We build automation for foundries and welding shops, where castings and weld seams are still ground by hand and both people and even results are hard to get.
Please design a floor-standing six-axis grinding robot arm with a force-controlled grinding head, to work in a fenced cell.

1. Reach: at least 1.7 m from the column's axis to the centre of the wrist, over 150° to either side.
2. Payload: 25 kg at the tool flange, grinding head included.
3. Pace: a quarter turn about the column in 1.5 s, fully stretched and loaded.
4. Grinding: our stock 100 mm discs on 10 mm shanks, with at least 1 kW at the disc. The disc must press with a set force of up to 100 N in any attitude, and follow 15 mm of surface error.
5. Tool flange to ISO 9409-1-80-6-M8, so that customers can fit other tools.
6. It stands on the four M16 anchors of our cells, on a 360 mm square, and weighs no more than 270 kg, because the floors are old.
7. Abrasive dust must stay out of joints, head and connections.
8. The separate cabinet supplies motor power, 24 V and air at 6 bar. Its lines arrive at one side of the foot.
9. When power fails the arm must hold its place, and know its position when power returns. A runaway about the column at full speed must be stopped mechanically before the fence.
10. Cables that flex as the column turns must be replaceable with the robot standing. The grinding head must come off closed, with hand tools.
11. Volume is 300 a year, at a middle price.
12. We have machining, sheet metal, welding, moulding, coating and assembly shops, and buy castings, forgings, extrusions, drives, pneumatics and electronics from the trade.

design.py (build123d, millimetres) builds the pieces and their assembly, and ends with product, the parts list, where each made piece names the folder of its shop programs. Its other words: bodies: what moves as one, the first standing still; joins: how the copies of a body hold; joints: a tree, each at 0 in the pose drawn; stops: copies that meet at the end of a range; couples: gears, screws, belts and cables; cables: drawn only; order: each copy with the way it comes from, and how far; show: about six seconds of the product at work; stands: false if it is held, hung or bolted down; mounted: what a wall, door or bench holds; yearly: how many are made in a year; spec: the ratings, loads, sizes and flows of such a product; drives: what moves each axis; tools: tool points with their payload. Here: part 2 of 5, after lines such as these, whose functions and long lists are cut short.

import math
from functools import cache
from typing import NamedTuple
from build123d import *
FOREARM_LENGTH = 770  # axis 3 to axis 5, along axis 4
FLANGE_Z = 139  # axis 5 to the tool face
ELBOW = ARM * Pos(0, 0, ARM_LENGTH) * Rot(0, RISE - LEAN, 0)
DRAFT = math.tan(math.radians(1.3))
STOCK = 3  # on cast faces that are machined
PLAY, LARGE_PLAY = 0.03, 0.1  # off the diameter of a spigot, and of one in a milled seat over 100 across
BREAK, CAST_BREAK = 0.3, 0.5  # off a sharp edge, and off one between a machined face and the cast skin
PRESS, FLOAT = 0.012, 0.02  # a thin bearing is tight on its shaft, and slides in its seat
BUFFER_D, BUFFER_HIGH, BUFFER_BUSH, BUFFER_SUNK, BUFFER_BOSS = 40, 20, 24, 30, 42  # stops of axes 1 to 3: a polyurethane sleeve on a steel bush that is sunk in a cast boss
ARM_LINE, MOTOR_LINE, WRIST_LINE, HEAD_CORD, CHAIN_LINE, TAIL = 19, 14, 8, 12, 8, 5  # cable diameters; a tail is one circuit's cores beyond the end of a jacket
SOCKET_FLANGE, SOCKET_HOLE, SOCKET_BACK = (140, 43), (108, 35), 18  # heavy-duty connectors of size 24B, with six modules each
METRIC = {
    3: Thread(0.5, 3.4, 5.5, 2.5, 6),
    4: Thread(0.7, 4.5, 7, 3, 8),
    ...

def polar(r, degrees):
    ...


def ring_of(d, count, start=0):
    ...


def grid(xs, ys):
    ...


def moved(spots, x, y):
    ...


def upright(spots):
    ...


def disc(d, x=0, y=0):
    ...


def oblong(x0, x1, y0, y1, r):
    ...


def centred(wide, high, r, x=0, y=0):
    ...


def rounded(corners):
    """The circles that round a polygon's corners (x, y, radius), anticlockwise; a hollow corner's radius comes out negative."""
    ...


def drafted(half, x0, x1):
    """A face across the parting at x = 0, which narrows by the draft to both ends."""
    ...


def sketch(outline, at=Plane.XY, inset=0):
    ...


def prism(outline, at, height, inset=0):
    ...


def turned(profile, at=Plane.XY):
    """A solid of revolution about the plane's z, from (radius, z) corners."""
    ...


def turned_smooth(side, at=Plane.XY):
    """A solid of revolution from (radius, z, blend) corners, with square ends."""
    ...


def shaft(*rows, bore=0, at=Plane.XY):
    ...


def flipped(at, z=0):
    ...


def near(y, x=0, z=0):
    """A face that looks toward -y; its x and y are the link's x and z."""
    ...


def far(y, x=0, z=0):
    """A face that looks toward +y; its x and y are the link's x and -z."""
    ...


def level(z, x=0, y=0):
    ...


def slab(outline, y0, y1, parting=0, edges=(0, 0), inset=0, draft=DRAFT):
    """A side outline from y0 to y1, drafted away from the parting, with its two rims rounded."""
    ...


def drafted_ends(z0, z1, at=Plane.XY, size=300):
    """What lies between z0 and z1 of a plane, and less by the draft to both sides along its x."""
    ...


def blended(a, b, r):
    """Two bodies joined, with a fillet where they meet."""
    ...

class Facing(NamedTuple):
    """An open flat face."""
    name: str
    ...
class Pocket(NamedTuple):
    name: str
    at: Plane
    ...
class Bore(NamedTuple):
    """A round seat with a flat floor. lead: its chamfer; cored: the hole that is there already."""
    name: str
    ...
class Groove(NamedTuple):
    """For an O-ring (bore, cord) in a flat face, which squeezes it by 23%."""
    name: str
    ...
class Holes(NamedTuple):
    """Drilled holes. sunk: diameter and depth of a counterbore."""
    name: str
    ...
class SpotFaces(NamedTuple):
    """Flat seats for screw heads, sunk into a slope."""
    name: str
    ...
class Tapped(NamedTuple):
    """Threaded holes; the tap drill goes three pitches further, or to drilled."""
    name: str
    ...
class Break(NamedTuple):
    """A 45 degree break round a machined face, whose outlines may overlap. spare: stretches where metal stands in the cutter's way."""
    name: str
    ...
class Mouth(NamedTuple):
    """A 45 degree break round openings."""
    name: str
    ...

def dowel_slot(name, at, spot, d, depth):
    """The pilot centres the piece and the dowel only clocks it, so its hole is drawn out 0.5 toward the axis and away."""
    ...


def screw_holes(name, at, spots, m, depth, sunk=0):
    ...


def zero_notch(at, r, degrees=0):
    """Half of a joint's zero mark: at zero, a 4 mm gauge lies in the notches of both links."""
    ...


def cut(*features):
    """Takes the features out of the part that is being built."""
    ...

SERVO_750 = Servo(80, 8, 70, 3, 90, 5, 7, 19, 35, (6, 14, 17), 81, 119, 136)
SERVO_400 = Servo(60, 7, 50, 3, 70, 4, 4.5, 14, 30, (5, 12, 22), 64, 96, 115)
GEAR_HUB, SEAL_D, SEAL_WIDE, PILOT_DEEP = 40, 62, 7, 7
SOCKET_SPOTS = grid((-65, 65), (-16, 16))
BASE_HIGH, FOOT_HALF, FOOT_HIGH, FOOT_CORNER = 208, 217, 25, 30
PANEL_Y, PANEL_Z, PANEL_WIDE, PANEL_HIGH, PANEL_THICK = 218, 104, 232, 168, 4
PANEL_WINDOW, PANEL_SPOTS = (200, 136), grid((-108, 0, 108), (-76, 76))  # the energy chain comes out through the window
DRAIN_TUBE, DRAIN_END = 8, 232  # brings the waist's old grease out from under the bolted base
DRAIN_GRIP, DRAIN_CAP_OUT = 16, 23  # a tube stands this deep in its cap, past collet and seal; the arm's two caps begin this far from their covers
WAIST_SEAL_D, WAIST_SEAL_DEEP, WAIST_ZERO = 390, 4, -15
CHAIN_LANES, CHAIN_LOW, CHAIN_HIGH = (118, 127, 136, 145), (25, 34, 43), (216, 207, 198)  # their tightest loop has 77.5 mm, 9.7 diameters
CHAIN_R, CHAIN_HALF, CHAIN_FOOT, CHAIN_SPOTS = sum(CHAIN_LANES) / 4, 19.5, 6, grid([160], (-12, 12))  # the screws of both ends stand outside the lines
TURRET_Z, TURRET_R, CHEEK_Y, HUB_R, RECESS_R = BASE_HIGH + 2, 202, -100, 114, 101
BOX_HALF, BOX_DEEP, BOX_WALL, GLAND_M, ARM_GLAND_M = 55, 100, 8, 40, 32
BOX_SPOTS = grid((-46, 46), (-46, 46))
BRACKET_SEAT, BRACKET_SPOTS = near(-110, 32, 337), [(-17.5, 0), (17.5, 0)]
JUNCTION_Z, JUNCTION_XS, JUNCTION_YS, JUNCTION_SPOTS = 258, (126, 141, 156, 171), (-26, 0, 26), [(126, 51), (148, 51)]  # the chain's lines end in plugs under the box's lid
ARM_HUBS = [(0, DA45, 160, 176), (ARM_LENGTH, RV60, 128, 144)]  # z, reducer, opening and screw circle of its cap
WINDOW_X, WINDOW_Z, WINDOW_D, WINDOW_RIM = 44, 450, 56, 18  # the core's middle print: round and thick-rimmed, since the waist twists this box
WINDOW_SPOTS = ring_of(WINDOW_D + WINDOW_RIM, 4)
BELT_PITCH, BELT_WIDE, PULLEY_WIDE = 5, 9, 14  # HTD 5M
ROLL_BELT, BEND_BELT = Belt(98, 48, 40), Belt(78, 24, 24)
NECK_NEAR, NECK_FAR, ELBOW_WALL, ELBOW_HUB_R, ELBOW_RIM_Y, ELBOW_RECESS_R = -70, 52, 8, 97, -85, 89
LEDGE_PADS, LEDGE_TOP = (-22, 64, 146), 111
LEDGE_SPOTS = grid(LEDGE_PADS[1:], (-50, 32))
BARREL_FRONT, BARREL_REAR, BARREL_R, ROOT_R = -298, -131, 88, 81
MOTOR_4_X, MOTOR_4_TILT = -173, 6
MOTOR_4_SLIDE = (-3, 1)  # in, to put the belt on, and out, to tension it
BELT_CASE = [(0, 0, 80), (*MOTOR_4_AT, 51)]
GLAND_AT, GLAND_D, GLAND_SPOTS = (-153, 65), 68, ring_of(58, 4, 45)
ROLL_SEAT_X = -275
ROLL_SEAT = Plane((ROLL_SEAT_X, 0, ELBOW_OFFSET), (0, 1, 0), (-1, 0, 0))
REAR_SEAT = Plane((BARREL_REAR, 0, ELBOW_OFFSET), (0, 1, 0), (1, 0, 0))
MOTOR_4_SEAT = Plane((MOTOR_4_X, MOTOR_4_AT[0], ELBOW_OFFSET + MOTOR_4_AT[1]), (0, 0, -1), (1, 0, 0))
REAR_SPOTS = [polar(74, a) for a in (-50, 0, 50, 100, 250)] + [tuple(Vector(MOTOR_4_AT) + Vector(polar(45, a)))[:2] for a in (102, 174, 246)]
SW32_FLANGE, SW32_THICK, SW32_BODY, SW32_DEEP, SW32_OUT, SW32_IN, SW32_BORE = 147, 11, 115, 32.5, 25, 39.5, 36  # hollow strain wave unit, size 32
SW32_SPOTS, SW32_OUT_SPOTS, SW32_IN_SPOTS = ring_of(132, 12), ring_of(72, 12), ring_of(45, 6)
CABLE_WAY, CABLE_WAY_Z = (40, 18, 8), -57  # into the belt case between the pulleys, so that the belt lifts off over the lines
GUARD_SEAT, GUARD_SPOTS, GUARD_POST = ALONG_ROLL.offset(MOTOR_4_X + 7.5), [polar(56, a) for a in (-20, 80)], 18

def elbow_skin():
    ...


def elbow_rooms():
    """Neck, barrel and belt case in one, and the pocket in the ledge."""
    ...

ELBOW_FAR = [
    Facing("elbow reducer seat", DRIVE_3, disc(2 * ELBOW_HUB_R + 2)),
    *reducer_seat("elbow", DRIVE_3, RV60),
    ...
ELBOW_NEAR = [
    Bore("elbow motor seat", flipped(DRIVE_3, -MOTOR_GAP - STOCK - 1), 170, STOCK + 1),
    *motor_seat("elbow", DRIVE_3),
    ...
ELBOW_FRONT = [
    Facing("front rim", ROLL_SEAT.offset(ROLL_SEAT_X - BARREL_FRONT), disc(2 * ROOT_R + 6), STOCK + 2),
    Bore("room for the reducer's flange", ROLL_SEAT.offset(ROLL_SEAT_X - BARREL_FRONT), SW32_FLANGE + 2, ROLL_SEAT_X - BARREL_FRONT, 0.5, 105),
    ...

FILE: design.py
ELBOW_REAR = [
    Facing("rear cover seat", REAR_SEAT, [(x, y, r + 3) for x, y, r in BELT_CASE], 6),
    Pocket("slot for the roll motor's pilot", MOTOR_4_SEAT.offset(9), [(*polar(s, 270 - MOTOR_4_TILT), SERVO_750.pilot / 2 + 0.1) for s in MOTOR_4_SLIDE], 9.5),
    Tapped("rear cover screws", REAR_SEAT, REAR_SPOTS, 4, 9),
    SpotFaces("guard post seats", GUARD_SEAT.offset(0.5), GUARD_SPOTS, 10, 0.5),
    Tapped("guard posts", GUARD_SEAT, GUARD_SPOTS, 4, 8),
    Break("rear cover seat", REAR_SEAT, [BELT_CASE]),
]
ELBOW_TOP = [
    *[Facing("ledge pad", level(LEDGE_TOP, x), oblong(-14, 14, NECK_NEAR - 8, NECK_FAR + 8, 11)) for x in LEDGE_PADS],
    Tapped("ledge holes", level(LEDGE_TOP), LEDGE_SPOTS, 6, 9),
    Mouth("ledge hole", level(LEDGE_TOP), [disc(6, *spot) for spot in LEDGE_SPOTS]),
    *[Break("ledge pad", Plane((x, 0, LEDGE_TOP), (0, 1, 0), (0, 0, 1)), [drafted(11, NECK_NEAR + 1.5, NECK_FAR - 1.5)]) for x in LEDGE_PADS],
]


def make_elbow_housing():
    with BuildPart() as elbow:
        add(elbow_skin())
        for room in elbow_rooms():
            add(room, mode=Mode.SUBTRACT)
        cut(*ELBOW_FAR, *ELBOW_NEAR, *ELBOW_FRONT, *ELBOW_REAR, *ELBOW_TOP)
    return elbow.part


# ---------------------------------------------------------------- forearm tube, z from its root toward the wrist
ROOT_GAP, FORK_SEAM, NECK_R = 1, 213, 55
TUBE_LONG = FOREARM_LENGTH + BARREL_FRONT - ROOT_GAP - FORK_SEAM
TUBE = ELBOW * ROLL_SEAT.offset(ROLL_SEAT_X - BARREL_FRONT + ROOT_GAP).location
TUBE_SIDE = [(ROOT_R, -10, 0), (ROOT_R, 32, 10), (NECK_R, 69, 22), (52, 130, 600), (52, 165, 300), (NECK_R, 205, 200), (NECK_R, TUBE_LONG + 10, 0)]  # radius, z, blend
FORK_SCREW_Z, TUBE_THROAT = TUBE_LONG - 15, 44
TUBE_ROOM = [(45.5, -40), (45, 75), (44, 120), (44, FORK_SCREW_Z - 2), (TUBE_THROAT / 2, FORK_SCREW_Z - 2), (TUBE_THROAT / 2, TUBE_LONG + 40)]
ROLL_FLANGE_D, ROLL_FLANGE_TOP, ROOT_SEAT = 148, 15, 38
ROOT_SPOTS, TUBE_SPOTS = ring_of(132, 8), ring_of(70, 8, 22.5)
ROOT_DOWEL, TUBE_DOWEL, TUBE_SPIGOT = polar(64, 22.5), (0, 43), 56
FOREARM_SOCKET_SEAT, HEAD_SOCKET_SPOTS, HEAD_SOCKET_HOLE = Plane((56, 0, 165), (0, -1, 0), (1, 0, 0)), grid((-15, 15), (-15, 15)), 26


@cache
def tube_skin():
    with BuildPart() as skin:
        add(turned_smooth(TUBE_SIDE))
        add(drafted_ends(-STOCK - 1, TUBE_LONG + STOCK + 1), mode=Mode.INTERSECT)
        across = [Plane((x, 0, 11), (0, 1, 0), (1, 0, 0)) for x in (-ROOT_R - 5, 0, ROOT_R + 5)]
        loft([sketch(oblong(-8, 8, -9, 9, 3), at, -2.2 * (k == 1)) for k, at in enumerate(across)], ruled=True)  # zero marks
        loft([sketch(centred(40, 40, 5), FOREARM_SOCKET_SEAT.offset(z), inset) for z, inset in ((-16, -1), (2, 0))], ruled=True)  # pad for the socket
    return skin.part


def tube_room():
    return turned([(0, TUBE_ROOM[0][1]), *TUBE_ROOM, (0, TUBE_ROOM[-1][1])])


TUBE_ROOT = [
    Facing("root face", flipped(level(0)), disc(2 * ROOT_R + 8), 6),
    Bore("roll flange pilot H7", flipped(level(0)), ROLL_FLANGE_D, ROLL_FLANGE_TOP, 1, 86),
    Holes("root dowel", flipped(level(ROLL_FLANGE_TOP)), [(ROOT_DOWEL[0], -ROOT_DOWEL[1])], 6, 9, reamed=True),
    screw_holes("root screws", flipped(level(ROLL_FLANGE_TOP)), ROOT_SPOTS, 6, ROOT_SEAT - ROLL_FLANGE_TOP + 1),
    SpotFaces("seats of the fork screws", flipped(level(FORK_SCREW_Z - 2)), TUBE_SPOTS, 17, 2),
    zero_notch(flipped(level(0)), 79),
    Break("root face", flipped(level(0)), [disc(2 * ROOT_R)]),
]
TUBE_END = [
    Facing("end face", level(TUBE_LONG), disc(2 * NECK_R + 6), 5),
    Bore("fork pilot H7", level(TUBE_LONG), TUBE_SPIGOT, 5, 0.5, 40),
    screw_holes("fork screws", level(TUBE_LONG), TUBE_SPOTS, 6, 16),
    Holes("fork dowel", level(TUBE_LONG), [TUBE_DOWEL], 6, 9, reamed=True),
    SpotFaces("root screw pockets", level(66), ROOT_SPOTS, 17, 66 - ROOT_SEAT),
    Break("end face", level(TUBE_LONG), [disc(2 * NECK_R)]),
]
TUBE_SIDEWAYS = [
    Facing("socket pad", FOREARM_SOCKET_SEAT, centred(44, 44, 5)),
    Bore("socket hole", FOREARM_SOCKET_SEAT, HEAD_SOCKET_HOLE, 15),
    Tapped("socket screws", FOREARM_SOCKET_SEAT, HEAD_SOCKET_SPOTS, 3, 8),
    Break("socket pad", FOREARM_SOCKET_SEAT, [centred(40, 40, 5)]),
]


def make_forearm_tube():
    with BuildPart() as tube:
        add(tube_skin())
        add(tube_room(), mode=Mode.SUBTRACT)
        cut(*TUBE_ROOT, *TUBE_END, *TUBE_SIDEWAYS)
    return tube.part


# ---------------------------------------------------------------- wrist fork and its covers, about the wrist centre, +x toward the elbow
OVAL_LONG = 136
OVAL = [(0, 0, 74), (OVAL_LONG, 0, 66)]
OVAL_SPOTS = [(-67, 0), (OVAL_LONG + 59, 0), *grid([4], (-67, 67)), *grid([OVAL_LONG + 3], (-59, 59))]
FORK_HALF, FORK_GAP, FORK_FLOOR, COVER_HIGH, COVER_EDGE, COVER_WALL, COVER_SEAT = 84, 60.5, 74, 26, 16, 4, 14
THROAT = rounded([(-105, -105, 10), (137, -105, 6), (74, 0, 30), (137, 105, 6), (-105, 105, 10)])
FORK_ROOM = rounded([(114, -54, 6), (165, -54, 20), (192, -24, 20), (192, 24, 20), (165, 54, 20), (114, 54, 6), (84, 0, 20)])
MOTOR_5_X, BEND_SEAT_Y, BEND_OUT_Y = BEND_BELT.centres, 71, 44
SW25_OUT, SW25_BODY, SW25_FLANGE, SW25_BOSS = 63, 86, 107, 58  # strain wave unit, size 25: diameters
SW25_SEAT, SW25_BACK, SW25_LONG = 27, 36, 44  # and their depths behind the output face
SW25_SPOTS, SW25_OUT_SPOTS, SW25_DOWELS = ring_of(96, 10), ring_of(38, 8, 22.5), ring_of(52, 2)
SUPPORT_BEARING, SUPPORT_Y = (80, 100, 10), -62  # 6816
PLATE_SPOTS, BLOCK_X, BLOCK_SPOTS = grid((-20, 20), (-45, 45)), 175, [(0, -24), (0, 24)]
FORK_SEAT = Plane((FORK_SEAM, 0, 0), (0, 1, 0), (1, 0, 0))
BEND_ZERO = (-56, 0)  # with the wrist straight, a 5 mm pin passes through the cheek into the wrist body; at other times a plug closes the hole
COVER_CLIP_XS = (95, 40)


@cache
def fork_skin():
    wide = FORK_HALF + STOCK
    neck = turned([(0, -63), (NECK_R + 6, -63), (NECK_R - 0.6, 7), (0, 9)], FORK_SEAT)
    with BuildPart() as skin:
        add(blended(slab(OVAL, -wide, wide, inset=-DRAFT * FORK_HALF), neck, 9))
        add(slab(oblong(162, 178, 48, 68, 3), -14, 14, edges=(2, 2)))  # lug on top
        for y0, y1 in ((-wide - 1, -FORK_FLOOR), (FORK_FLOOR + STOCK, wide + 1)):
            add(slab(OVAL, y0, y1, 3 * y0, inset=12.5), mode=Mode.SUBTRACT)
    return skin.part


@cache
def fork_rooms():
    """The throat between the cheeks, and the motor's room."""
    with BuildPart() as room:
        add(slab(FORK_ROOM, -54, 54, edges=(5, 5)))
        add(slab(oblong(MOTOR_5_X - 36, MOTOR_5_X + 36, -37, 37, 10), -FORK_HALF - 25, FORK_HALF + 25))
        add(slab(oblong(MOTOR_5_X + 20, MOTOR_5_X + 52, -15, 15, 8), -FORK_HALF - 24, FORK_HALF + 24))
        add(turned([(0, -35), (TUBE_THROAT / 2 - STOCK, -35), (TUBE_THROAT / 2 - STOCK, 35), (0, 37)], FORK_SEAT))
    return slab(THROAT, -FORK_GAP, FORK_GAP, edges=(3, 3)), room.part


FORK_FAR = [
    Facing("cover seat", far(FORK_HALF), [(x, y, r + 3) for x, y, r in OVAL]),
    Pocket("belt room", far(FORK_HALF), [(x, y, r - 11) for x, y, r in OVAL], FORK_HALF - FORK_FLOOR),
    Bore("bend reducer seat", far(FORK_FLOOR), SW25_FLANGE + 2, FORK_FLOOR - BEND_SEAT_Y),
    Bore("bend reducer pilot H7", far(BEND_SEAT_Y), SW25_BODY, 12, 0.5),
    Tapped("bend reducer screws", far(BEND_SEAT_Y), SW25_SPOTS, 5, 13),
    Tapped("motor plate screws", far(FORK_FLOOR, MOTOR_5_X), PLATE_SPOTS, 5, 10),
    Tapped("tension block screws", far(FORK_FLOOR, BLOCK_X), BLOCK_SPOTS, 4, 9),
    Tapped("cover screws", far(FORK_HALF), OVAL_SPOTS, 4, 10),
]
FORK_NEAR = [
    Facing("cover seat", near(-FORK_HALF), [(x, y, r + 3) for x, y, r in OVAL]),
    Bore("support bearing seat H7", near(-FORK_FLOOR), SUPPORT_BEARING[1] + FLOAT, FORK_FLOOR - FORK_GAP + 1.5, 0.5),  # right through: shoulder and circlip place the bearing
    Tapped("cover screws", near(-FORK_HALF), OVAL_SPOTS, 4, 10),
    Holes("zero pin", near(-FORK_FLOOR), [BEND_ZERO], 5, FORK_FLOOR - FORK_GAP + 1, reamed=True),
]
FORK_REAR = [
    Bore("seat of the throat bush", FORK_SEAT.offset(4), TUBE_THROAT, 30, cored=TUBE_THROAT - 2 * STOCK),
    Tapped("tube screws", FORK_SEAT, TUBE_SPOTS, 6, 15.5),
    Holes("tube dowel", FORK_SEAT, [(TUBE_DOWEL[0], -TUBE_DOWEL[1])], 6, 8, reamed=True),
]
FORK_SPIGOT = [(TUBE_SPIGOT / 2 - PLAY / 2 - 0.5, 4), (TUBE_SPIGOT / 2 - PLAY / 2, 3.5), (TUBE_SPIGOT / 2 - PLAY / 2, 0)]


def make_wrist_fork():
    with BuildPart() as fork:
        add(fork_skin())
        for room in fork_rooms():
            add(room, mode=Mode.SUBTRACT)
        add(turned([(0, 12), (0, 4), *FORK_SPIGOT, (NECK_R + 3, 0), (NECK_R + 3, 12)], FORK_SEAT), mode=Mode.SUBTRACT)
        cut(*FORK_FAR, *FORK_NEAR, *FORK_REAR)
    return fork.part


@cache
def cover_skin():
    return slab(OVAL, -COVER_HIGH, STOCK, STOCK, (COVER_EDGE, 0), -DRAFT * STOCK)


@cache
def cover_room():
    return slab(OVAL, COVER_WALL - COVER_HIGH, 20, STOCK, (6, 0), 12)


COVER_UNDER = [Facing("rim", far(0), [(x, y, r + 2) for x, y, r in OVAL])]
COVER_TOP = [screw_holes("screws", near(-COVER_HIGH), OVAL_SPOTS, 4, COVER_HIGH + 1, COVER_HIGH - COVER_SEAT)]


def make_oval_cover():
    with BuildPart() as cover:
        add(cover_skin())
        add(cover_room(), mode=Mode.SUBTRACT)
        cut(*COVER_UNDER, *COVER_TOP)
    return cover.part


COVER_CLIP_HOLES = screw_holes("clip screws", near(-COVER_HIGH), grid(COVER_CLIP_XS, [0]), 5, COVER_WALL + 1)


def make_clip_cover():
    """The far cover, which carries the head's cord."""
    with BuildPart() as cover:
        add(make_oval_cover())
        cut(COVER_CLIP_HOLES)
    return cover.part


# ---------------------------------------------------------------- wrist body, about the wrist centre, -x along axis 6
WRIST_R, WRIST_HALF, WRIST_NOSE, RING_SEAT_Y, RING_HOLE = 62, 58, 77, -56, 54
WRIST_SIDE = [(0, 0, WRIST_R + 1), (-WRIST_NOSE - 4, WRIST_HALF - 12, 13), (-WRIST_NOSE - 4, 12 - WRIST_HALF, 13)]
WRIST_FACE = Plane((-WRIST_NOSE, 0, 0), (0, 0, -1), (-1, 0, 0))
ADAPTER_SPOTS, ADAPTER_PILOT, RING_SPOTS, BEND_WEB = grid((-45, 45), (-45, 45)), 106, ring_of(64, 6), 5


@cache
def wrist_skin():
    return slab(WRIST_SIDE, -WRIST_HALF, WRIST_HALF, edges=(11, 11)) & slab(oblong(-WRIST_NOSE - 4.5, 90, -90, 90, 5), -70, 70)


@cache
def wrist_room():
    with BuildPart() as room:
        add(slab([(0, 0, 51), (-54, 26, 12), (-54, -26, 12)], -44, 33, edges=(6, 6)))
        add(slab(oblong(-WRIST_NOSE - 35, -40, -35, 35, 4), -42.5, 32, edges=(2, 2)))
        add(slab(disc(RING_HOLE - 2 * STOCK), -WRIST_HALF - 25, -30))
    return room.part


WRIST_FAR = [
    Bore("room for the reducer", far(WRIST_HALF), SW25_BODY + 4, WRIST_HALF - BEND_OUT_Y - 3),
    Bore("output pilot H7", far(BEND_OUT_Y + 3), SW25_OUT, 3, 0.5),
    screw_holes("output screws", far(BEND_OUT_Y), SW25_OUT_SPOTS, 6, 12),
    *[dowel_slot("slot for an output dowel", far(BEND_OUT_Y), spot, 6, 12) for spot in SW25_DOWELS],
]
WRIST_NEAR = [
    Bore("ring seat", near(-WRIST_HALF), 88, WRIST_HALF + RING_SEAT_Y, cored=44),
    Bore("ring pilot H7", near(RING_SEAT_Y), RING_HOLE, 14, 0.5, 44),
    Bore("screw seat", near(32), 52, BEND_OUT_Y - BEND_WEB - 32),
    Tapped("ring screws", near(RING_SEAT_Y), RING_SPOTS, 4, 14),
    Holes("zero pin", near(-WRIST_HALF), [BEND_ZERO], 5, 8, reamed=True),
]
WRIST_FRONT = [
    Facing("nose", WRIST_FACE, oblong(-66, 66, -60, 60, 2), 5),
    Bore("adapter pilot H7", WRIST_FACE, ADAPTER_PILOT, 5, 0.5, 60),
    Tapped("adapter screws", WRIST_FACE, ADAPTER_SPOTS, 6, 16),
]


def make_wrist_body():
    with BuildPart() as wrist:
        add(wrist_skin())
        add(wrist_room(), mode=Mode.SUBTRACT)
        cut(*WRIST_FAR, *WRIST_NEAR, *WRIST_FRONT)
    return wrist.part


# ---------------------------------------------------------------- turned pieces: (radius, z) corners of the outside and of the bore, z rising
def turned_part(outside, inside, *features):
    with BuildPart() as part:
        with BuildSketch(Plane.XZ):
            Polygon(*outside, *inside[::-1], align=None)
        revolve(axis=Axis.Z)
        cut(*features)
    return part.part


def lead(d, z0, z1, first=0, last=0):
    """One diameter from z0 to z1, with 45 degree chamfers at its ends: negative on a shaft, positive in a bore."""
    r = d / 2
    return [*([(r + first, z0), (r, z0 + abs(first))] if first else [(r, z0)]), *([(r, z1 - abs(last)), (r + last, z1)] if last else [(r, z1)])]


# Bush of a stop buffer; z = 0 is the casting's face, and its head keeps the sleeve on. It bears about 110 kN, and bends before it parts
BUFFER_HEAD, BUFFER_FLOOR = BUFFER_HIGH - 2.5, 10
BUFFER_PIN = (lead(BUFFER_BUSH - PLAY, -BUFFER_SUNK, BUFFER_HEAD, -1) + lead(BUFFER_BUSH + 5, BUFFER_HEAD, BUFFER_HIGH, 0, -0.5), lead(0, -BUFFER_SUNK, BUFFER_HIGH))
BUFFER_PIN_HOLES = [screw_holes("screw", level(BUFFER_HIGH), [(0, 0)], 6, BUFFER_HIGH + BUFFER_SUNK + 1, BUFFER_HIGH - BUFFER_FLOOR)]


def make_buffer_bush():
    return turned_part(*BUFFER_PIN, *BUFFER_PIN_HOLES)


# Gland plate on the elbow
GLAND_THICK, GLAND_BORE, GLAND_HIGH = 5, 34, 10
GLAND_PLATE = (lead(GLAND_D, 0, GLAND_THICK, -0.5, -0.5) + lead(44, GLAND_THICK, GLAND_HIGH, 0, -1), lead(GLAND_BORE, 0, GLAND_HIGH, 0.5, 0.5))
GLAND_PLATE_HOLES = [screw_holes("screws", level(GLAND_THICK), GLAND_SPOTS, 4, GLAND_THICK + 1)]


def make_gland_plate():
    return turned_part(*GLAND_PLATE, *GLAND_PLATE_HOLES)


# Roll flange between reducer 4 and the forearm, in the tube's coordinates
ROLL_OUT_Z, SW32_OUT_D, GUIDE_D, GUIDE_SPOTS = SW32_OUT - (ROLL_SEAT_X - BARREL_FRONT) - ROOT_GAP, 97, 34, ring_of(46, 3, 15)
ROLL_FLANGE = (
    lead(ROLL_FLANGE_D - LARGE_PLAY, ROLL_OUT_Z - 3, ROLL_FLANGE_TOP, -0.5, -1),
    lead(SW32_OUT_D, ROLL_OUT_Z - 3, ROLL_OUT_Z, 0.5) + lead(GUIDE_D + 0.2, ROLL_OUT_Z, ROLL_FLANGE_TOP, 0.5, 0.5))
ROLL_FLANGE_HOLES = [
    screw_holes("reducer screws", level(ROLL_FLANGE_TOP), SW32_OUT_SPOTS, 5, 15, 5.5),
    Tapped("forearm screws", level(ROLL_FLANGE_TOP), ROOT_SPOTS, 6, 19.5),
    Tapped("guide tube screws", level(ROLL_FLANGE_TOP), GUIDE_SPOTS, 3, 8),
    Holes("forearm dowel", level(ROLL_FLANGE_TOP), [ROOT_DOWEL], 6, 9, reamed=True),
]


def make_roll_flange():
    return turned_part(*ROLL_FLANGE, *ROLL_FLANGE_HOLES)


# Guide tube that keeps the wrist cables off the spinning bores of reducer 4 and its sleeve
GUIDE_LONG, GUIDE_BORE = 167, 28  # the motors' plugs pass
GUIDE_TUBE = (lead(GUIDE_D, -GUIDE_LONG, 0, -0.5) + lead(54, 0, 4, 0, -0.5), lead(GUIDE_BORE, -GUIDE_LONG, 4, 1, 1))
GUIDE_TUBE_HOLES = [screw_holes("screws", level(4), GUIDE_SPOTS, 3, 5)]


def make_guide_tube():
    return turned_part(*GUIDE_TUBE, *GUIDE_TUBE_HOLES)


# Hollow shaft from the input of reducer 4 back to its pulley. It runs in the reducer's own two input bearings and touches nothing else
SW32_IN_D, SLEEVE_WEB, PULLEY_SEAT, ROLL_BELT_X = 54, 6, 58, -156
SLEEVE_X = ROLL_SEAT_X + SW32_IN
SLEEVE_STEPS = [ROLL_BELT_X - PULLEY_WIDE / 2 - SLEEVE_X, ROLL_BELT_X + PULLEY_WIDE / 2 - SLEEVE_X]
ROLL_SLEEVE = (
    lead(61, -4, SLEEVE_STEPS[0], -0.5) + lead(PULLEY_SEAT + 0.09, *SLEEVE_STEPS, 0, -0.5),
    lead(SW32_IN_D, -4, 0, 0.5) + lead(SW32_BORE + 1, 0, SLEEVE_WEB) + lead(53, SLEEVE_WEB, SLEEVE_STEPS[1], 0, 0.5))
ROLL_SLEEVE_HOLES = [screw_holes("input screws", flipped(level(0)), SW32_IN_SPOTS, 4, SLEEVE_WEB + 0.5)]


def make_roll_sleeve():
    return turned_part(*ROLL_SLEEVE, *ROLL_SLEEVE_HOLES)


# Hollow ring that carries the support bearing of axis 5
RING_SHOULDER, RING_LONG, RING_SUNK = RING_SEAT_Y - SUPPORT_Y, 25, 9
RING_GROOVE = (76.5, RING_SHOULDER + SUPPORT_BEARING[2], RING_SHOULDER + SUPPORT_BEARING[2] + 2.65)  # for a circlip DIN 471 80 x 2.5
BEARING_RING = (
    lead(RING_HOLE - PLAY, -6, 0, -0.5) + lead(86, 0, RING_SHOULDER, -0.3) + lead(SUPPORT_BEARING[0] + PRESS, RING_SHOULDER, RING_LONG, 0, -0.8),
    lead(46, -6, RING_LONG, 1, 2))
BEARING_RING_HOLES = [screw_holes("screws", level(RING_LONG), RING_SPOTS, 4, RING_LONG + 1, RING_SUNK)]


def make_bearing_ring():
    d, z0, z1 = RING_GROOVE
    with BuildPart() as ring:
        add(turned_part(*BEARING_RING, *BEARING_RING_HOLES))
        add(shaft((90, z0, z1), bore=d), mode=Mode.SUBTRACT)
    return ring.part


# Tool flange: ISO 9409-1-80-6-M8, z from the wrist centre
ROLL_6_OUT, ISO_PILOT, ISO_RECESS, ISO_SPOTS, ISO_DOWEL = 123, 100, 50, ring_of(80, 6), polar(40, 30)
ISO_DEEP, FLANGE_SCREW_Z = 6, ROLL_6_OUT + 3.5  # pilot and recess are free for 6 mm; the reducer's screws lie under that
TOOL_FLANGE = (
    lead(110, ROLL_6_OUT - 3, FLANGE_Z - ISO_DEEP - 1, -0.5, -0.5) + lead(ISO_PILOT - PLAY, FLANGE_Z - ISO_DEEP - 1, FLANGE_Z, 0, -0.5),
    lead(SW25_OUT, ROLL_6_OUT - 3, ROLL_6_OUT, 0.5) + lead(20, ROLL_6_OUT, FLANGE_Z - ISO_DEEP) + lead(ISO_RECESS, FLANGE_Z - ISO_DEEP, FLANGE_Z, 0, 0.5))
TOOL_FLANGE_HOLES = [
    Holes("reducer screws", level(FLANGE_Z - ISO_DEEP), SW25_OUT_SPOTS, METRIC[6].clearance, 11, (11, FLANGE_Z - ISO_DEEP - FLANGE_SCREW_Z)),
    zero_notch(flipped(level(ROLL_6_OUT - 3)), 52, 90),
    Tapped("tool screws", level(FLANGE_Z), ISO_SPOTS, 8, 22),
    Holes("tool dowel", level(FLANGE_Z), [ISO_DOWEL], 8, 8, reamed=True),
]


def make_tool_flange():
    return turned_part(*TOOL_FLANGE, *TOOL_FLANGE_HOLES)

# Tool adapter: a disc and a foot, drawn face to face by four sunk screws, stay on the robot
# The closed head comes off the foot by six screws, which stand between the flange screws with 20 mm over them for a stub key
DISC_TOP, NECK_SEAM, FOOT_TOP, BOX_TOP, ROOF_SHEET, NECK_D, NECK_PILOT, FOOT_D, FOOT_PILOT = 147, 165, 173, 180, 1, 60, 26, 96, 64
FOOT_SEAT, FOOT_END, NECK_SUNK, NECK_SPOTS, HEAD_DOWEL = BOX_TOP + ROOF_SHEET, BOX_TOP + 5, 8.5, ring_of(44, 4, 45), (22, 0)
HEAD_SPOTS, ROOF_DOWEL = ring_of(80, 6, 30), (40, 0)
ADAPTER_DISC = (
    lead(126, FLANGE_Z - ISO_DEEP, DISC_TOP, -1, -1) + lead(NECK_D, DISC_TOP, NECK_SEAM, 0, -0.5),
    lead(ISO_PILOT, FLANGE_Z - ISO_DEEP, FLANGE_Z, 0.5) + lead(NECK_PILOT, FLANGE_Z, NECK_SEAM, 0.5, 1))
ADAPTER_DISC_HOLES = [
    screw_holes("flange screws", level(DISC_TOP), ISO_SPOTS, 8, 9),
    dowel_slot("slot for the flange dowel", level(DISC_TOP), ISO_DOWEL, 8, DISC_TOP - FLANGE_Z + 0.5),
    dowel_slot("slot for the head dowel", level(NECK_SEAM), HEAD_DOWEL, 8, 9),
    Tapped("neck screws", level(NECK_SEAM), NECK_SPOTS, 8, 16),
    Holes("hole for a pin spanner", far(NECK_D / 2, 0, NECK_SEAM - 6), [(0, 0)], 5, 6),
]
ADAPTER_FOOT = (
    lead(NECK_PILOT - PLAY, NECK_SEAM - 9, NECK_SEAM, -1) + lead(NECK_D, NECK_SEAM, FOOT_TOP, -0.5) + lead(FOOT_D, FOOT_TOP, FOOT_SEAT, -1, -0.5) + lead(FOOT_PILOT - PLAY, FOOT_SEAT, FOOT_END, 0, -0.5),
    lead(18, NECK_SEAM - 9, FOOT_END, 0.5, 0.5))
ADAPTER_FOOT_HOLES = [
    Holes("head dowel", flipped(level(NECK_SEAM)), [HEAD_DOWEL], 8, 8, reamed=True),
    screw_holes("box screws", level(FOOT_SEAT), HEAD_SPOTS, 6, FOOT_SEAT - FOOT_TOP + 1),
    Holes("neck screws", level(FOOT_END), NECK_SPOTS, METRIC[8].clearance, FOOT_END - NECK_SEAM + 1, (14, NECK_SUNK)),
    Holes("roof dowel", level(FOOT_SEAT), [ROOF_DOWEL], 8, FOOT_SEAT - FOOT_TOP + 1, reamed=True),
]


def make_adapter_disc():
    return turned_part(*ADAPTER_DISC, *ADAPTER_DISC_HOLES)


def make_adapter_foot():
    return turned_part(*ADAPTER_FOOT, *ADAPTER_FOOT_HOLES)


# ---------------------------------------------------------------- milled pieces
def milled_part(layers, *features):
    """layers: (outline, z from, z to), each standing on the one before."""
    with BuildPart() as part:
        for outline, z0, z1 in layers:
            extrude(sketch(outline, level(z0)), amount=z1 - z0)
        cut(*features)
    return part.part


# Black housing of axis 6: motor behind, reducer in the cup; z from the wrist centre
MOTOR_6_Z, ADAPTER_SEAT, ADAPTER_END = WRIST_NOSE - 4, ROLL_6_OUT - SW25_BACK, ROLL_6_OUT - 5
WRIST_ADAPTER = [
    (disc(ADAPTER_PILOT - LARGE_PLAY), MOTOR_6_Z, WRIST_NOSE),
    (oblong(-WRIST_HALF, WRIST_HALF, -WRIST_HALF, WRIST_HALF, 13), WRIST_NOSE, WRIST_NOSE + 11),
    (disc(2 * WRIST_HALF - 2), WRIST_NOSE + 11, ADAPTER_END - 10),
    (disc(2 * WRIST_HALF - 4), ADAPTER_END - 10, ADAPTER_END)]
ADAPTER_GROOVES = [Groove("reducer's O-ring", level(ADAPTER_SEAT), (66, 1.5)), Groove("motor's O-ring", flipped(level(MOTOR_6_Z)), (53, 1.5))]  # with the motor's oil seal they close the grease room
WRIST_ADAPTER_CUTS = [
    Bore("cup", level(ADAPTER_END), SW25_FLANGE + 1, ADAPTER_END - ADAPTER_SEAT, 0.5),
    Bore("reducer pilot H7", level(ADAPTER_SEAT), SW25_BOSS, SW25_LONG - SW25_BACK + 0.5, 0.5),
    Tapped("reducer screws", level(ADAPTER_SEAT), ring_of(96, 10), 5, 17),
    screw_holes("wrist screws", level(WRIST_NOSE + 11), ADAPTER_SPOTS, 6, 12),
    zero_notch(level(ADAPTER_END), 55.2, -90),
    Bore("motor pilot H7", flipped(level(MOTOR_6_Z)), SERVO_400.pilot, 7, 0.5),
    Tapped("motor screws", flipped(level(MOTOR_6_Z)), SERVO_400.spots, SERVO_400.m, 9),
    *ADAPTER_GROOVES,
    *[Break("step", level(top), [outline], size=BREAK) for outline, _, top in WRIST_ADAPTER[1:]],
    Break("step", flipped(level(WRIST_NOSE)), [WRIST_ADAPTER[1][0]], size=BREAK),
]


def make_wrist_adapter():
    return milled_part(WRIST_ADAPTER, *WRIST_ADAPTER_CUTS)


# Sliding plate of motor 5, and the block that its tension screw pulls against
PLATE_THICK, TENSION_Z, LUG_BACK = 6, 16, 31
MOTOR_PLATE_PLAN = [(18.5, -42, 9), (LUG_BACK - 9, -25, 9), (LUG_BACK - 9, 25, 9), (18.5, 42, 9), (-22, 42, 9), (-22, -42, 9)]
MOTOR_PLATE = [(MOTOR_PLATE_PLAN, 0, PLATE_THICK), (oblong(LUG_BACK - 7.5, LUG_BACK - 0.5, -8, 8, 2), PLATE_THICK, 21)]
MOTOR_PLATE_CUTS = [
    Bore("pulley passage", level(PLATE_THICK), SERVO_400.pilot - 6, PLATE_THICK + 0.5),
    *[Pocket("slot", level(PLATE_THICK, x, y), [(-2, 0, 2.75), (2, 0, 2.75)], PLATE_THICK + 0.5) for x, y in PLATE_SPOTS],
    Tapped("motor screws", level(PLATE_THICK), SERVO_400.spots, SERVO_400.m, PLATE_THICK + 2),
    Bore("motor pilot H7", flipped(level(0)), SERVO_400.pilot, 3.5, 0.5, SERVO_400.pilot - 6),
    Tapped("tension screw", Plane((LUG_BACK - 0.5, 0, TENSION_Z), (0, 1, 0), (1, 0, 0)), [(0, 0)], 4, 9),
]
TENSION_BLOCK = [(oblong(-5, 5, -29, 29, 4), 0, 21)]
TENSION_BLOCK_CUTS = [
    screw_holes("screws", level(21), BLOCK_SPOTS, 4, 22, 8),
    screw_holes("tension screw", Plane((5, 0, TENSION_Z), (0, 1, 0), (1, 0, 0)), [(0, 0)], 4, 11),
]


def make_motor_plate():
    return milled_part(MOTOR_PLATE, *MOTOR_PLATE_CUTS)


def make_tension_block():
    return milled_part(TENSION_BLOCK, *TENSION_BLOCK_CUTS)


# Compliance box, in the tool's coordinates: roof, four walls and deck are screwed into one closed section, bedded in liquid gasket
# The deck carries all that is in it, and comes off with it for service
BOX_X0, BOX_X1, BOX_WIDE, ROOF_IN, DECK_IN, DECK_OUT, WALL_THICK = -186, 106, 72, 189, 250, 258, 10
WALL_XS, WALL_YS = (BOX_X0 + WALL_THICK / 2, BOX_X1 - WALL_THICK / 2), (-45, 0, 45)
SIDE_X, SIDE_Y, SIDE_XS = sum(WALL_XS) / 2, BOX_WIDE - WALL_THICK / 2, range(-164, 61, 56)
WALL_SPOTS = grid(WALL_XS, WALL_YS) + grid(SIDE_XS, (-SIDE_Y, SIDE_Y))
HEAD_SOCKET_X, OUTLET_X, OUTLET_M = -20, 62, 16
BOX_PLAN = oblong(BOX_X0, BOX_X1, -BOX_WIDE, BOX_WIDE, 1)
ROOF_RECESS = oblong(BOX_X0 + 1.5, BOX_X1 - 1.5, 1.5 - BOX_WIDE, BOX_WIDE - 1.5, 6)
STROKE, LUG_X, LUG_LONG, LUG_HALF, LUG_PAD, ROD_Z = 20, 37, 14, 12, 6, DECK_IN - 16
RAIL_X, RAIL_LONG, RAIL_YS, CARRIAGE_X, RAIL_HOLES, CARRIAGE_SPOTS = 30, 90, (-33, 33), 20, (-40, 0, 40), grid((-12.5, 12.5), (-12.5, 12.5))
WIPER_THICK, WIPER_WIDE = 3, 4
SLIDE_IN, CARRIAGE_TOP, SLIDE_OUT, SLIDE_X0, SLIDE_X1 = DECK_OUT + WIPER_THICK, DECK_OUT + 16, DECK_OUT + 25, -44, BOX_X1
CHANNEL_XS, CHANNEL_HALF = (RAIL_X - RAIL_LONG / 2 - STROKE - 4, RAIL_X + RAIL_LONG / 2 + 4), 17  # 4 clear of the rails at both stops, where the pads give 3 mm to a blow of 2 J
CYLINDER_X, CYLINDER_SPOTS = 20, [(-70, 15.5), (-10, -15.5)]  # its front face
VALVES, VALVE_SPOTS = [(-125, 16), (-125, 44)], [(-28, 0), (28, 0)]
SENSOR_AT, SENSOR_SPOTS = (LUG_X + STROKE / 2, LUG_HALF + 7.5), [(-19, 0), (19, 0)]
BOARD_AT, BOARD_SIZE, BOARD_SPOTS, STANDOFF = (-122, -29), (88, 56), grid((-39, 39), (-23, 23)), 8
SUPPLY_PLUG, SENSOR_PLUG, VALVE_PLUGS = (37, 9), (37, -8), [(-22, -21), (4, -21)]  # on the board
FOOT_SPOTS = grid((-24, 32, 88), (-64, 64))
LUG_SPOTS, HEAD_EARTH = [(0, -6.5), (0, 6.5)], (-62, -42)

BOX_ROOF = [(BOX_PLAN, BOX_TOP, ROOF_IN)]
BOX_ROOF_CUTS = [
    *[Pocket("lightening", level(ROOF_IN), oblong(x0, x1, y - 28, y + 28, 9), deep) for x0, x1, deep in ((-172, -52, 5), (54, 92, 3.5)) for y in (-32, 32)],
    Pocket("panel recess", flipped(level(BOX_TOP)), ROOF_RECESS, ROOF_SHEET),
    Bore("foot pilot H7", flipped(level(FOOT_SEAT)), FOOT_PILOT, FOOT_END - FOOT_SEAT + 0.5, 0.5),
    Tapped("foot screws", flipped(level(FOOT_SEAT)), HEAD_SPOTS, 6, 10.5),
    Holes("foot dowel", flipped(level(FOOT_SEAT)), [ROOF_DOWEL], 8, 9, reamed=True),
    screw_holes("wall screws", flipped(level(BOX_TOP)), WALL_SPOTS, 3, 10, 4.5),
    Mouth("panel recess", flipped(level(BOX_TOP)), [ROOF_RECESS]),
]
BOX_DECK = [(BOX_PLAN, DECK_IN, DECK_OUT)]
DECK_TAPS = moved(SENSOR_SPOTS, *SENSOR_AT) + moved(BOARD_SPOTS, *BOARD_AT) + [p for at in VALVES for p in moved(VALVE_SPOTS, *at)]
BOX_DECK_CUTS = [
    Pocket("lug slot, whose ends stop the slide", level(DECK_OUT), oblong(LUG_X - LUG_LONG / 2 - LUG_PAD, LUG_X + LUG_LONG / 2 + LUG_PAD + STROKE, -LUG_HALF - 1, LUG_HALF + 1, 3.5), 8.5),
    Tapped("rail screws", level(DECK_OUT), grid([RAIL_X + x for x in RAIL_HOLES], RAIL_YS), 3, 9.5),
    Tapped("cylinder screws", level(DECK_OUT), moved(CYLINDER_SPOTS, CYLINDER_X, 0), 4, 10),
    Tapped("valve, sensor and board screws", level(DECK_OUT), DECK_TAPS, 3, 9.5),
    Tapped("earth screw", level(DECK_OUT), [HEAD_EARTH], 5, 10),
    screw_holes("wall screws", level(DECK_OUT), WALL_SPOTS, 3, 9, 3.5),
]
WALL_HIGH = DECK_IN - ROOF_IN


def wall_pocket(x0, x1):
    return Pocket("lightening", level(WALL_THICK / 2), oblong(x0, x1, -18, 18, 9), 7)


def wall_threads(xs):
    return [Tapped("screws", at, grid(xs, [0]), 3, 9) for at in (near(-WALL_HIGH / 2), far(WALL_HIGH / 2))]


END_WALL, SIDE_PANEL = [[(centred(long, WALL_HIGH, 0.5), -WALL_THICK / 2, WALL_THICK / 2)] for long in (2 * (BOX_WIDE - WALL_THICK), BOX_X1 - BOX_X0)]
END_WALL_CUTS = [wall_pocket(-57, 57), *wall_threads(WALL_YS)]
SIDE_THREADS = wall_threads([x - SIDE_X for x in SIDE_XS])
SIDE_PANEL_CUTS = [wall_pocket(-135, 135), *SIDE_THREADS]
SOCKET_FACE, OUTLET_FACE = [flipped(level(-WALL_THICK / 2, x - SIDE_X)) for x in (HEAD_SOCKET_X, OUTLET_X)]
SOCKET_PANEL_CUTS = [
    wall_pocket(-135, 0), wall_pocket(40, 88), *SIDE_THREADS,
    Bore("socket hole", SOCKET_FACE, HEAD_SOCKET_HOLE, WALL_THICK + 0.5),
    Tapped("socket screws", SOCKET_FACE, HEAD_SOCKET_SPOTS, 3, WALL_THICK + 1.5),
    Tapped("outlet gland", OUTLET_FACE, [(0, 0)], OUTLET_M, WALL_THICK + 3.5, fine=1.5, drilled=WALL_THICK + 4),
]
SLIDE_PLATE = [(oblong(SLIDE_X0, SLIDE_X1, -BOX_WIDE, BOX_WIDE, 2), SLIDE_IN, SLIDE_OUT)]
SLIDE_PLATE_CUTS = [
    screw_holes("carriage screws", level(SLIDE_OUT), [p for y in RAIL_YS for p in moved(CARRIAGE_SPOTS, CARRIAGE_X, y)], 3, 10, 5),
    Holes("key holes over the wall screws", flipped(level(SLIDE_IN)), [(x, y) for x, y in WALL_SPOTS if x > SLIDE_X0], 6.6, 23),
    screw_holes("lug screws", level(SLIDE_OUT), moved(LUG_SPOTS, LUG_X, 0), 5, 23, 8),
    Tapped("spindle screws", level(SLIDE_OUT), FOOT_SPOTS, 6, 13),
    *[Pocket("guide channel", flipped(level(SLIDE_IN)), oblong(*CHANNEL_XS, y - CHANNEL_HALF, y + CHANNEL_HALF, 6), CARRIAGE_TOP - SLIDE_IN) for y in RAIL_YS],
    *[Pocket("lightening", flipped(level(SLIDE_IN)), oblong(x0, x1, -13, 13, 6), 18) for x0, x1 in ((CHANNEL_XS[0], 24), (50, CHANNEL_XS[1]))],
    *[Pocket("lightening", flipped(level(SLIDE_IN)), centred(40, 14, 6, x, y), 18) for x, y in grid((4, 60), (-62.5, 62.5))],
    Pocket("lightening", flipped(level(SLIDE_IN)), oblong(84.5, 96, -55, 55, 5.5), 18),
]
DRIVE_LUG = [(oblong(-LUG_LONG / 2, LUG_LONG / 2, -LUG_HALF, LUG_HALF, 4), ROD_Z - 8, SLIDE_IN)]
MAGNET_SEAT = far(LUG_HALF, 0, DECK_IN - 7)
DRIVE_LUG_CUTS = [
    Tapped("slide screws", level(SLIDE_IN), LUG_SPOTS, 5, 8.5),
    screw_holes("rod screw", Plane((LUG_LONG / 2, 0, ROD_Z), (0, 1, 0), (1, 0, 0)), [(0, 0)], 6, LUG_LONG + 1),
    Bore("magnet", MAGNET_SEAT, 4.1, 2),
]


def plate_breaks(outline, z0, z1):
    return [Break("outline", at, [outline], size=BREAK) for at in (flipped(level(z0)), level(z1))]


def make_box_roof():
    return milled_part(BOX_ROOF, *BOX_ROOF_CUTS, *plate_breaks(*BOX_ROOF[0]))


def make_box_deck():
    return milled_part(BOX_DECK, *BOX_DECK_CUTS, *plate_breaks(*BOX_DECK[0]))


def make_end_wall():
    return milled_part(END_WALL, *END_WALL_CUTS)


def make_side_panel():
    return milled_part(SIDE_PANEL, *SIDE_PANEL_CUTS)


def make_socket_panel():
    return milled_part(SIDE_PANEL, *SOCKET_PANEL_CUTS)


def make_slide_plate():
    return milled_part(SLIDE_PLATE, *SLIDE_PLATE_CUTS)


def make_drive_lug():
    return milled_part(DRIVE_LUG, *DRIVE_LUG_CUTS)


# ---------------------------------------------------------------- sheet pieces and bare boards
class Blank(NamedTuple):
    thick: float
    outline: list
    openings: list = []


def holes_for(spots, m):
    return [disc(METRIC[m].clearance, x, y) for x, y in spots]


def sheet_part(blank):
    with BuildPart() as part:
        extrude(sketch(blank.outline), amount=blank.thick)
        for opening in blank.openings:
            extrude(sketch(opening), amount=blank.thick, mode=Mode.SUBTRACT)
    return part.part


CAP_THICK, LID_THICK = 2, 2
GROMMET_HOLE, ARM_LANE, CAP_DRAINS = 48, 10.5, [(0, 43), (0, -43)]  # the plugs of both lines pass the hole
SOCKETS_AT = [(2, 0), (72, 0)]  # signals and air, power
BATTERY_AT, BATTERY_SIZE, BATTERY_SPOTS, BATTERY_POST = (-62, 0), (130, 36), grid((-60, 60), (-13, 13)), 12
BATTERY_PLUG, HOLDER_AT, HOLDER_PEGS = (-44, 0), (22, 0), [(-23.2, 6), (23.2, -6)]
CONNECTOR_PLATE = Blank(PANEL_THICK, centred(PANEL_WIDE, PANEL_HIGH, 6), [*holes_for(PANEL_SPOTS, 5), *holes_for(moved(upright(BATTERY_SPOTS), *BATTERY_AT), 4), *[centred(*SOCKET_HOLE[::-1], 3, *at) for at in SOCKETS_AT]])
CONNECTOR_PLATE_TAPS = Tapped("socket screws", level(PANEL_THICK), [p for at in SOCKETS_AT for p in moved(upright(SOCKET_SPOTS), *at)], 4, PANEL_THICK + 2)
BOX_LID = Blank(LID_THICK, centred(2 * BOX_HALF, 2 * BOX_HALF - 2, 4), holes_for(BOX_SPOTS, 5))
SHOULDER_CAP, ELBOW_CAP = [Blank(CAP_THICK, disc(hub[3] + 14), [disc(GROMMET_HOLE), disc(OUTLET_M + 0.3, *drain), *holes_for(ring_of(hub[3], 6), 5)]) for hub, drain in zip(ARM_HUBS, CAP_DRAINS)]
WINDOW_COVER = Blank(CAP_THICK, disc(WINDOW_D + 2 * WINDOW_RIM - 4), holes_for([*WINDOW_SPOTS, (0, 0)], 5))
JUNCTION_PLUG, JUNCTION_SPAN = (12, 18), (-8, 22)  # a mated pair, and its two ends from the plate's top
JUNCTION_PLATE = Blank(2, rounded([(179, -39, 5), (179, 39, 5), (154, 59, 5), (117, 59, 6), (117, -39, 3)]),
                       [*holes_for(JUNCTION_SPOTS, 5), *[centred(*[side + 0.2 for side in JUNCTION_PLUG], 1, *at) for at in grid(JUNCTION_XS, JUNCTION_YS)]])
REAR_COVER = Blank(3, [(x, y, r - 0.5) for x, y, r in BELT_CASE], holes_for(REAR_SPOTS, 4))
ROOF_PANEL = Blank(ROOF_SHEET, [(x, y, r - 0.3) for x, y, r in ROOF_RECESS], [disc(FOOT_D + 1)])  # the foot bears on the roof itself
ROOF_PANEL_EDGES = [Break("outline", flipped(level(0)), [ROOF_PANEL.outline], size=BREAK), Mouth("opening", flipped(level(0)), ROOF_PANEL.openings)]
PULLEY_GUARD = Blank(2, [(0, 0, 44), *[(*spot, 7) for spot in GUARD_SPOTS]], [disc(GUIDE_D + 2), *holes_for(GUARD_SPOTS, 4)])  # between the roll pulley and the wrist's lines
# Felt frame that closes the gap under the slide round rails and slot. It only brushes the deck, and the valves' exhaust leaves past it
WIPER_ROOM = oblong(CHANNEL_XS[0] - 1, CHANNEL_XS[1] + 1, RAIL_YS[0] - CHANNEL_HALF - 0.5, RAIL_YS[1] + CHANNEL_HALF + 0.5, 5)
SLIDE_WIPER = Blank(WIPER_THICK, [(x, y, r + WIPER_WIDE) for x, y, r in WIPER_ROOM], [WIPER_ROOM])
BATTERY_BOARD = Blank(1.6, centred(*BATTERY_SIZE, 2), [disc(4.3, *at) for at in BATTERY_SPOTS])
FORCE_BOARD = Blank(1.6, centred(*BOARD_SIZE, 2), [disc(3.2, *at) for at in BOARD_SPOTS])


def make_connector_plate():
    with BuildPart() as plate:
        add(sheet_part(CONNECTOR_PLATE))
        cut(CONNECTOR_PLATE_TAPS)
    return plate.part


def make_box_lid():
    return sheet_part(BOX_LID)


def make_shoulder_cap():
    return sheet_part(SHOULDER_CAP)


def make_elbow_cap():
    return sheet_part(ELBOW_CAP)


def make_window_cover():
    return sheet_part(WINDOW_COVER)


def make_junction_plate():
    return sheet_part(JUNCTION_PLATE)


def make_rear_cover():
    return sheet_part(REAR_COVER)


def make_pulley_guard():
    return sheet_part(PULLEY_GUARD)


def make_slide_wiper():
    return sheet_part(SLIDE_WIPER)


def make_roof_panel():
    with BuildPart() as panel:
        add(sheet_part(ROOF_PANEL))
        cut(*ROOF_PANEL_EDGES)
    return panel.part


def make_battery_board():
    pegs = [disc(2.6, *at) for at in moved(HOLDER_PEGS, *HOLDER_AT)]
    return sheet_part(BATTERY_BOARD._replace(openings=BATTERY_BOARD.openings + pegs))


def make_force_board():
    return sheet_part(FORCE_BOARD)


# Harness bracket: a tab on the turret, a shelf, and a leg that the harness is tied to
BRACKET_THICK, BRACKET_BEND, BRACKET_WIDE, BRACKET_TAB, BRACKET_DROP, BRACKET_OUT, BRACKET_END = 2, 2, 26, (48, 13), 11, 18, 57
TIE_XS, TIE_HOLES, TIE_HOLE = (-6, 6), (-21.5, -51.5), 4.5


def make_harness_bracket():
    t, r = BRACKET_THICK, BRACKET_BEND
    with BuildPart() as bracket:
        with BuildSketch(Plane.YZ) as side:
            Polygon((0, 0), (-BRACKET_DROP - t, 0), (-BRACKET_DROP - t, BRACKET_OUT), (-BRACKET_END, BRACKET_OUT), (-BRACKET_END, BRACKET_OUT + t), (-BRACKET_DROP, BRACKET_OUT + t), (-BRACKET_DROP, t), (0, t), align=None)
            for corner, radius in (((-BRACKET_DROP - t, 0), r + t), ((-BRACKET_DROP, t), r), ((-BRACKET_DROP - t, BRACKET_OUT), r), ((-BRACKET_DROP, BRACKET_OUT + t), r + t)):
                fillet(side.vertices().sort_by_distance((*corner, 0))[0], radius)
        extrude(amount=BRACKET_WIDE / 2, both=True)
        extrude(sketch(centred(*BRACKET_TAB, 3)), amount=t)
        for hole in holes_for(BRACKET_SPOTS, 5) + [disc(TIE_HOLE, *at) for at in grid(TIE_XS, TIE_HOLES)]:
            extrude(sketch(hole), amount=BRACKET_OUT + t, mode=Mode.SUBTRACT)
    return bracket.part


# ---------------------------------------------------------------- bought: fasteners, seals and bearings
def solid_of(*bodies, less=()):
    with BuildPart() as part:
        add(list(bodies))
        if less:
            add(list(less), mode=Mode.SUBTRACT)
    return part.part


def block(x0, x1, y0, y1, z0, z1):
    return Solid.make_box(x1 - x0, y1 - y0, z1 - z0, Plane((x0, y0, z0)))


def hexagon(flats, z0, z1):
    return Solid.extrude(Face(Wire.make_polygon([(*polar(flats / math.sqrt(3), 60 * k), z0) for k in range(6)])), (0, 0, z1 - z0))


def rods(spots, d, z0, z1):
    return [prism(disc(d, *spot), level(z0), z1 - z0) for spot in spots]


def thread(d, pitch, start, end, male=False):
    return {"male": male, "d": d, "pitch": pitch, "from": list(start), "to": list(end)}


def tapped_in(spots, m, z0, z1):
    return [thread(m, METRIC[m].pitch, (*spot, z0), (*spot, z1)) for spot in spots]


@cache
def make_screw(m, long):
    size = METRIC[m]
    return solid_of(turned([(0, -long), *lead(m, -long, 0, -0.06 * m), *lead(size.head, 0, m, 0, -0.09 * m), (0, m)]), less=[hexagon(size.key, 0.45 * m, m)])


def make_washer(bore, outside, thick):
    return shaft((outside, 0, thick), bore=bore)


def make_lock_nut():
    return solid_of(hexagon(8, 0, 4.7), shaft((7.5, 4.7, 6.2)), less=[shaft((5, 0, 6.2))])


def make_earth_lug():
    barrel = shaft((6.7, 10, 22), at=Plane((0, 0, 3.5), (0, 1, 0), (1, 0, 0)))
    return solid_of(shaft((9.5, 0, 1)), block(0, 12, -2, 2, 0, 1), barrel, less=[shaft((5.3, 0, 1))])


def make_set_screw():
    return solid_of(shaft((4, -6, 0)), less=[hexagon(2, -2.5, 0)])


def make_dowel(d, long):
    return turned([(0, 0), *lead(d, 0, long, -0.5, -0.5), (0, long)])


def make_o_ring(bore, cord):
    return Solid.make_torus((bore + cord) / 2, cord / 2)


def make_shaft_seal(bore, outer):
    r, seat = bore / 2, outer / 2
    return turned([(seat, 0), (seat, SEAL_WIDE), (seat - 2, SEAL_WIDE), (seat - 2, 2), (r + 3, 2), (r + 3, 6), (r, 6), (r, 4), (r + 1.5, 0)])


def ball_track(size, play=0):
    """The balls run in a groove of the outer ring, and so keep it in its place along the axis; they are drawn as one ridge."""
    bore, outer, wide = size
    r, middle = (bore + outer) / 4 - play, wide / 2
    return [(r, 0), (r, middle - 2.4 + play), (r + 2.4, middle - 1 + play), (r + 2.4, middle + 1 - play), (r, middle + 2.4 - play), (r, wide)]


def make_bearing_outer(size):
    _, outer, wide = size
    return turned([*ball_track(size), (outer / 2, wide), (outer / 2, 0)])


def make_bearing_inner(size):
    bore, _, wide = size
    return turned([(bore / 2, wide), (bore / 2, 0), *ball_track(size, PLAY)])


def make_circlip():
    return solid_of(shaft((88, 0, 2.5), bore=RING_GROOVE[0]), less=[block(30, 50, -3, 3, 0, 2.5)])


def make_eye_bolt():
    ring = Solid.make_torus(17.5, 5, near(0, 0, 22.5))
    return solid_of(turned([(0, -17), (5, -17), (5, 0), (12.5, 0), (12.5, 3), (8, 8), (0, 8)]), ring)


def make_grease_nipple():
    return solid_of(shaft((10, -5.5, 0), (4.5, 0, 7), (6.5, 7, 10)), hexagon(11, 0, 3))


def make_drain_elbow():
    """It swivels; its tube leaves along +y."""
    outlet = Plane((0, 0, 12), (1, 0, 0), (0, 1, 0))
    return solid_of(shaft((10, -7, 0), (12, 0, 19)), hexagon(14, 0, 5), shaft((13, 0, 16), at=outlet), less=[shaft((6, -7, 12)), shaft((DRAIN_TUBE, 0, 16), at=outlet)])


def make_drain_fitting():
    return solid_of(shaft((10, -7, 0), (13.5, 0, 18)), hexagon(14, 0, 6), less=[shaft((6, -7, 4), (DRAIN_TUBE, 4, 18))])


def make_drain_cap():
    return solid_of(shaft((14, 0, 20)), less=[shaft((DRAIN_TUBE, 0, DRAIN_GRIP))])


def make_standoff(m, long, male):
    body = hexagon(METRIC[m].head, 0, long)
    return solid_of(body, shaft((m, -6, 0)), less=[shaft((m, 2, long))]) if male else solid_of(body, less=[shaft((m, 0, long))])


def twin_holes(d, lane, z0, z1):
    return rods([(-lane, 0), (lane, 0)], d, z0, z1)


def make_grommet(hole, line, lane, panel, flange, high):
    """Slit, to be wrapped round two lines. z = 0 is the panel's outer face."""
    with BuildPart() as grommet:
        with Locations((0, 0, high / 2)):
            Cylinder(flange / 2, high)
        with Locations((0, 0, -panel - 1)):
            Cylinder(flange / 2, 2)
        fillet(grommet.edges(), 0.8)
        with Locations((0, 0, -panel / 2)):
            Cylinder(hole / 2, panel)
        add(twin_holes(line, lane, -panel - 2, high), mode=Mode.SUBTRACT)
    return grommet.part


BRANCH_LANE, WRIST_LANES, THROAT_LANE, CLAMP_HIGH = 7.5, (-12.9, -4.3, 4.3, 12.9), 4.5, 36


def make_cable_gland():
    return solid_of(shaft((GLAND_M, -15, 0), (42, 0, 12), (36, 12, 15)), hexagon(44, 0, 5), less=twin_holes(MOTOR_LINE, BRANCH_LANE, -15, 15))


def make_gland_nut():
    return solid_of(hexagon(46, 0, 6), less=[shaft((GLAND_M, 0, 6))])


def make_arm_gland():
    return solid_of(shaft((ARM_GLAND_M, -9, 0), (34, 0, 14), (30, 14, 17)), hexagon(36, 0, 5), less=[shaft((28, -9, 0), (ARM_LINE, 0, 17))])


def make_harness_clip():
    """Its open jaws are pushed over both lines through the window."""
    lines = [shaft((ARM_LINE, -8, 8), at=far(0, x, CLAMP_HIGH)) for x in (-ARM_LANE, ARM_LANE)]
    return solid_of(prism(centred(46, 16, 2), level(0), CLAMP_HIGH + 6), less=[*lines, shaft((5, 0, 10))])


def make_way_bush():
    return solid_of(prism(centred(*CABLE_WAY), level(0), 12, -0.2), less=rods(grid(WRIST_LANES, [0]), WRIST_LINE, 0, 12))


def make_throat_bush():
    return solid_of(shaft((TUBE_THROAT + 0.4, 0, 10)), less=twin_holes(WRIST_LINE, THROAT_LANE, 0, 10))


def make_waist_seal():
    r, lip = WAIST_SEAL_D / 2, WAIST_SEAL_DEEP + TURRET_Z - BASE_HIGH + 0.3
    return turned([(r - 5, 0), (r, 0), (r, 3.4), (r - 3, 3.4), (r + 1.5, lip - 0.6), (r + 1.5, lip), (r - 0.5, lip), (r - 5, 3.4)])


def make_buffer_sleeve():
    return shaft((BUFFER_D, 0, BUFFER_HEAD), bore=BUFFER_BUSH - PLAY)


def make_lug_pad():
    return prism(centred(7, 16, 1), level(0), LUG_PAD)


def make_zero_plug():
    return turned([(0, -8), *lead(5.9, -8, 0, -0.8), *lead(8, 0, 2.5), (0, 2.5)])


# The waist's energy chain: its links between the two ends are not drawn
def chain_end(zs, z0, z1, foot):
    """The link that clamps the lines, on the waist's x axis, with its foot from that height."""
    lines = [shaft((CHAIN_LINE, -10, 10), at=far(0, r, z)) for r, z in grid(CHAIN_LANES, zs)]
    plate = prism(oblong(CHAIN_R + CHAIN_HALF - 1, CHAIN_SPOTS[0][0] + 8, -19, 19, 5), level(foot), CHAIN_FOOT)
    return solid_of(block(CHAIN_R - CHAIN_HALF, CHAIN_R + CHAIN_HALF, -8, 8, z0, z1), plate, less=[*lines, *rods(CHAIN_SPOTS, METRIC[6].clearance, foot, foot + CHAIN_FOOT)])
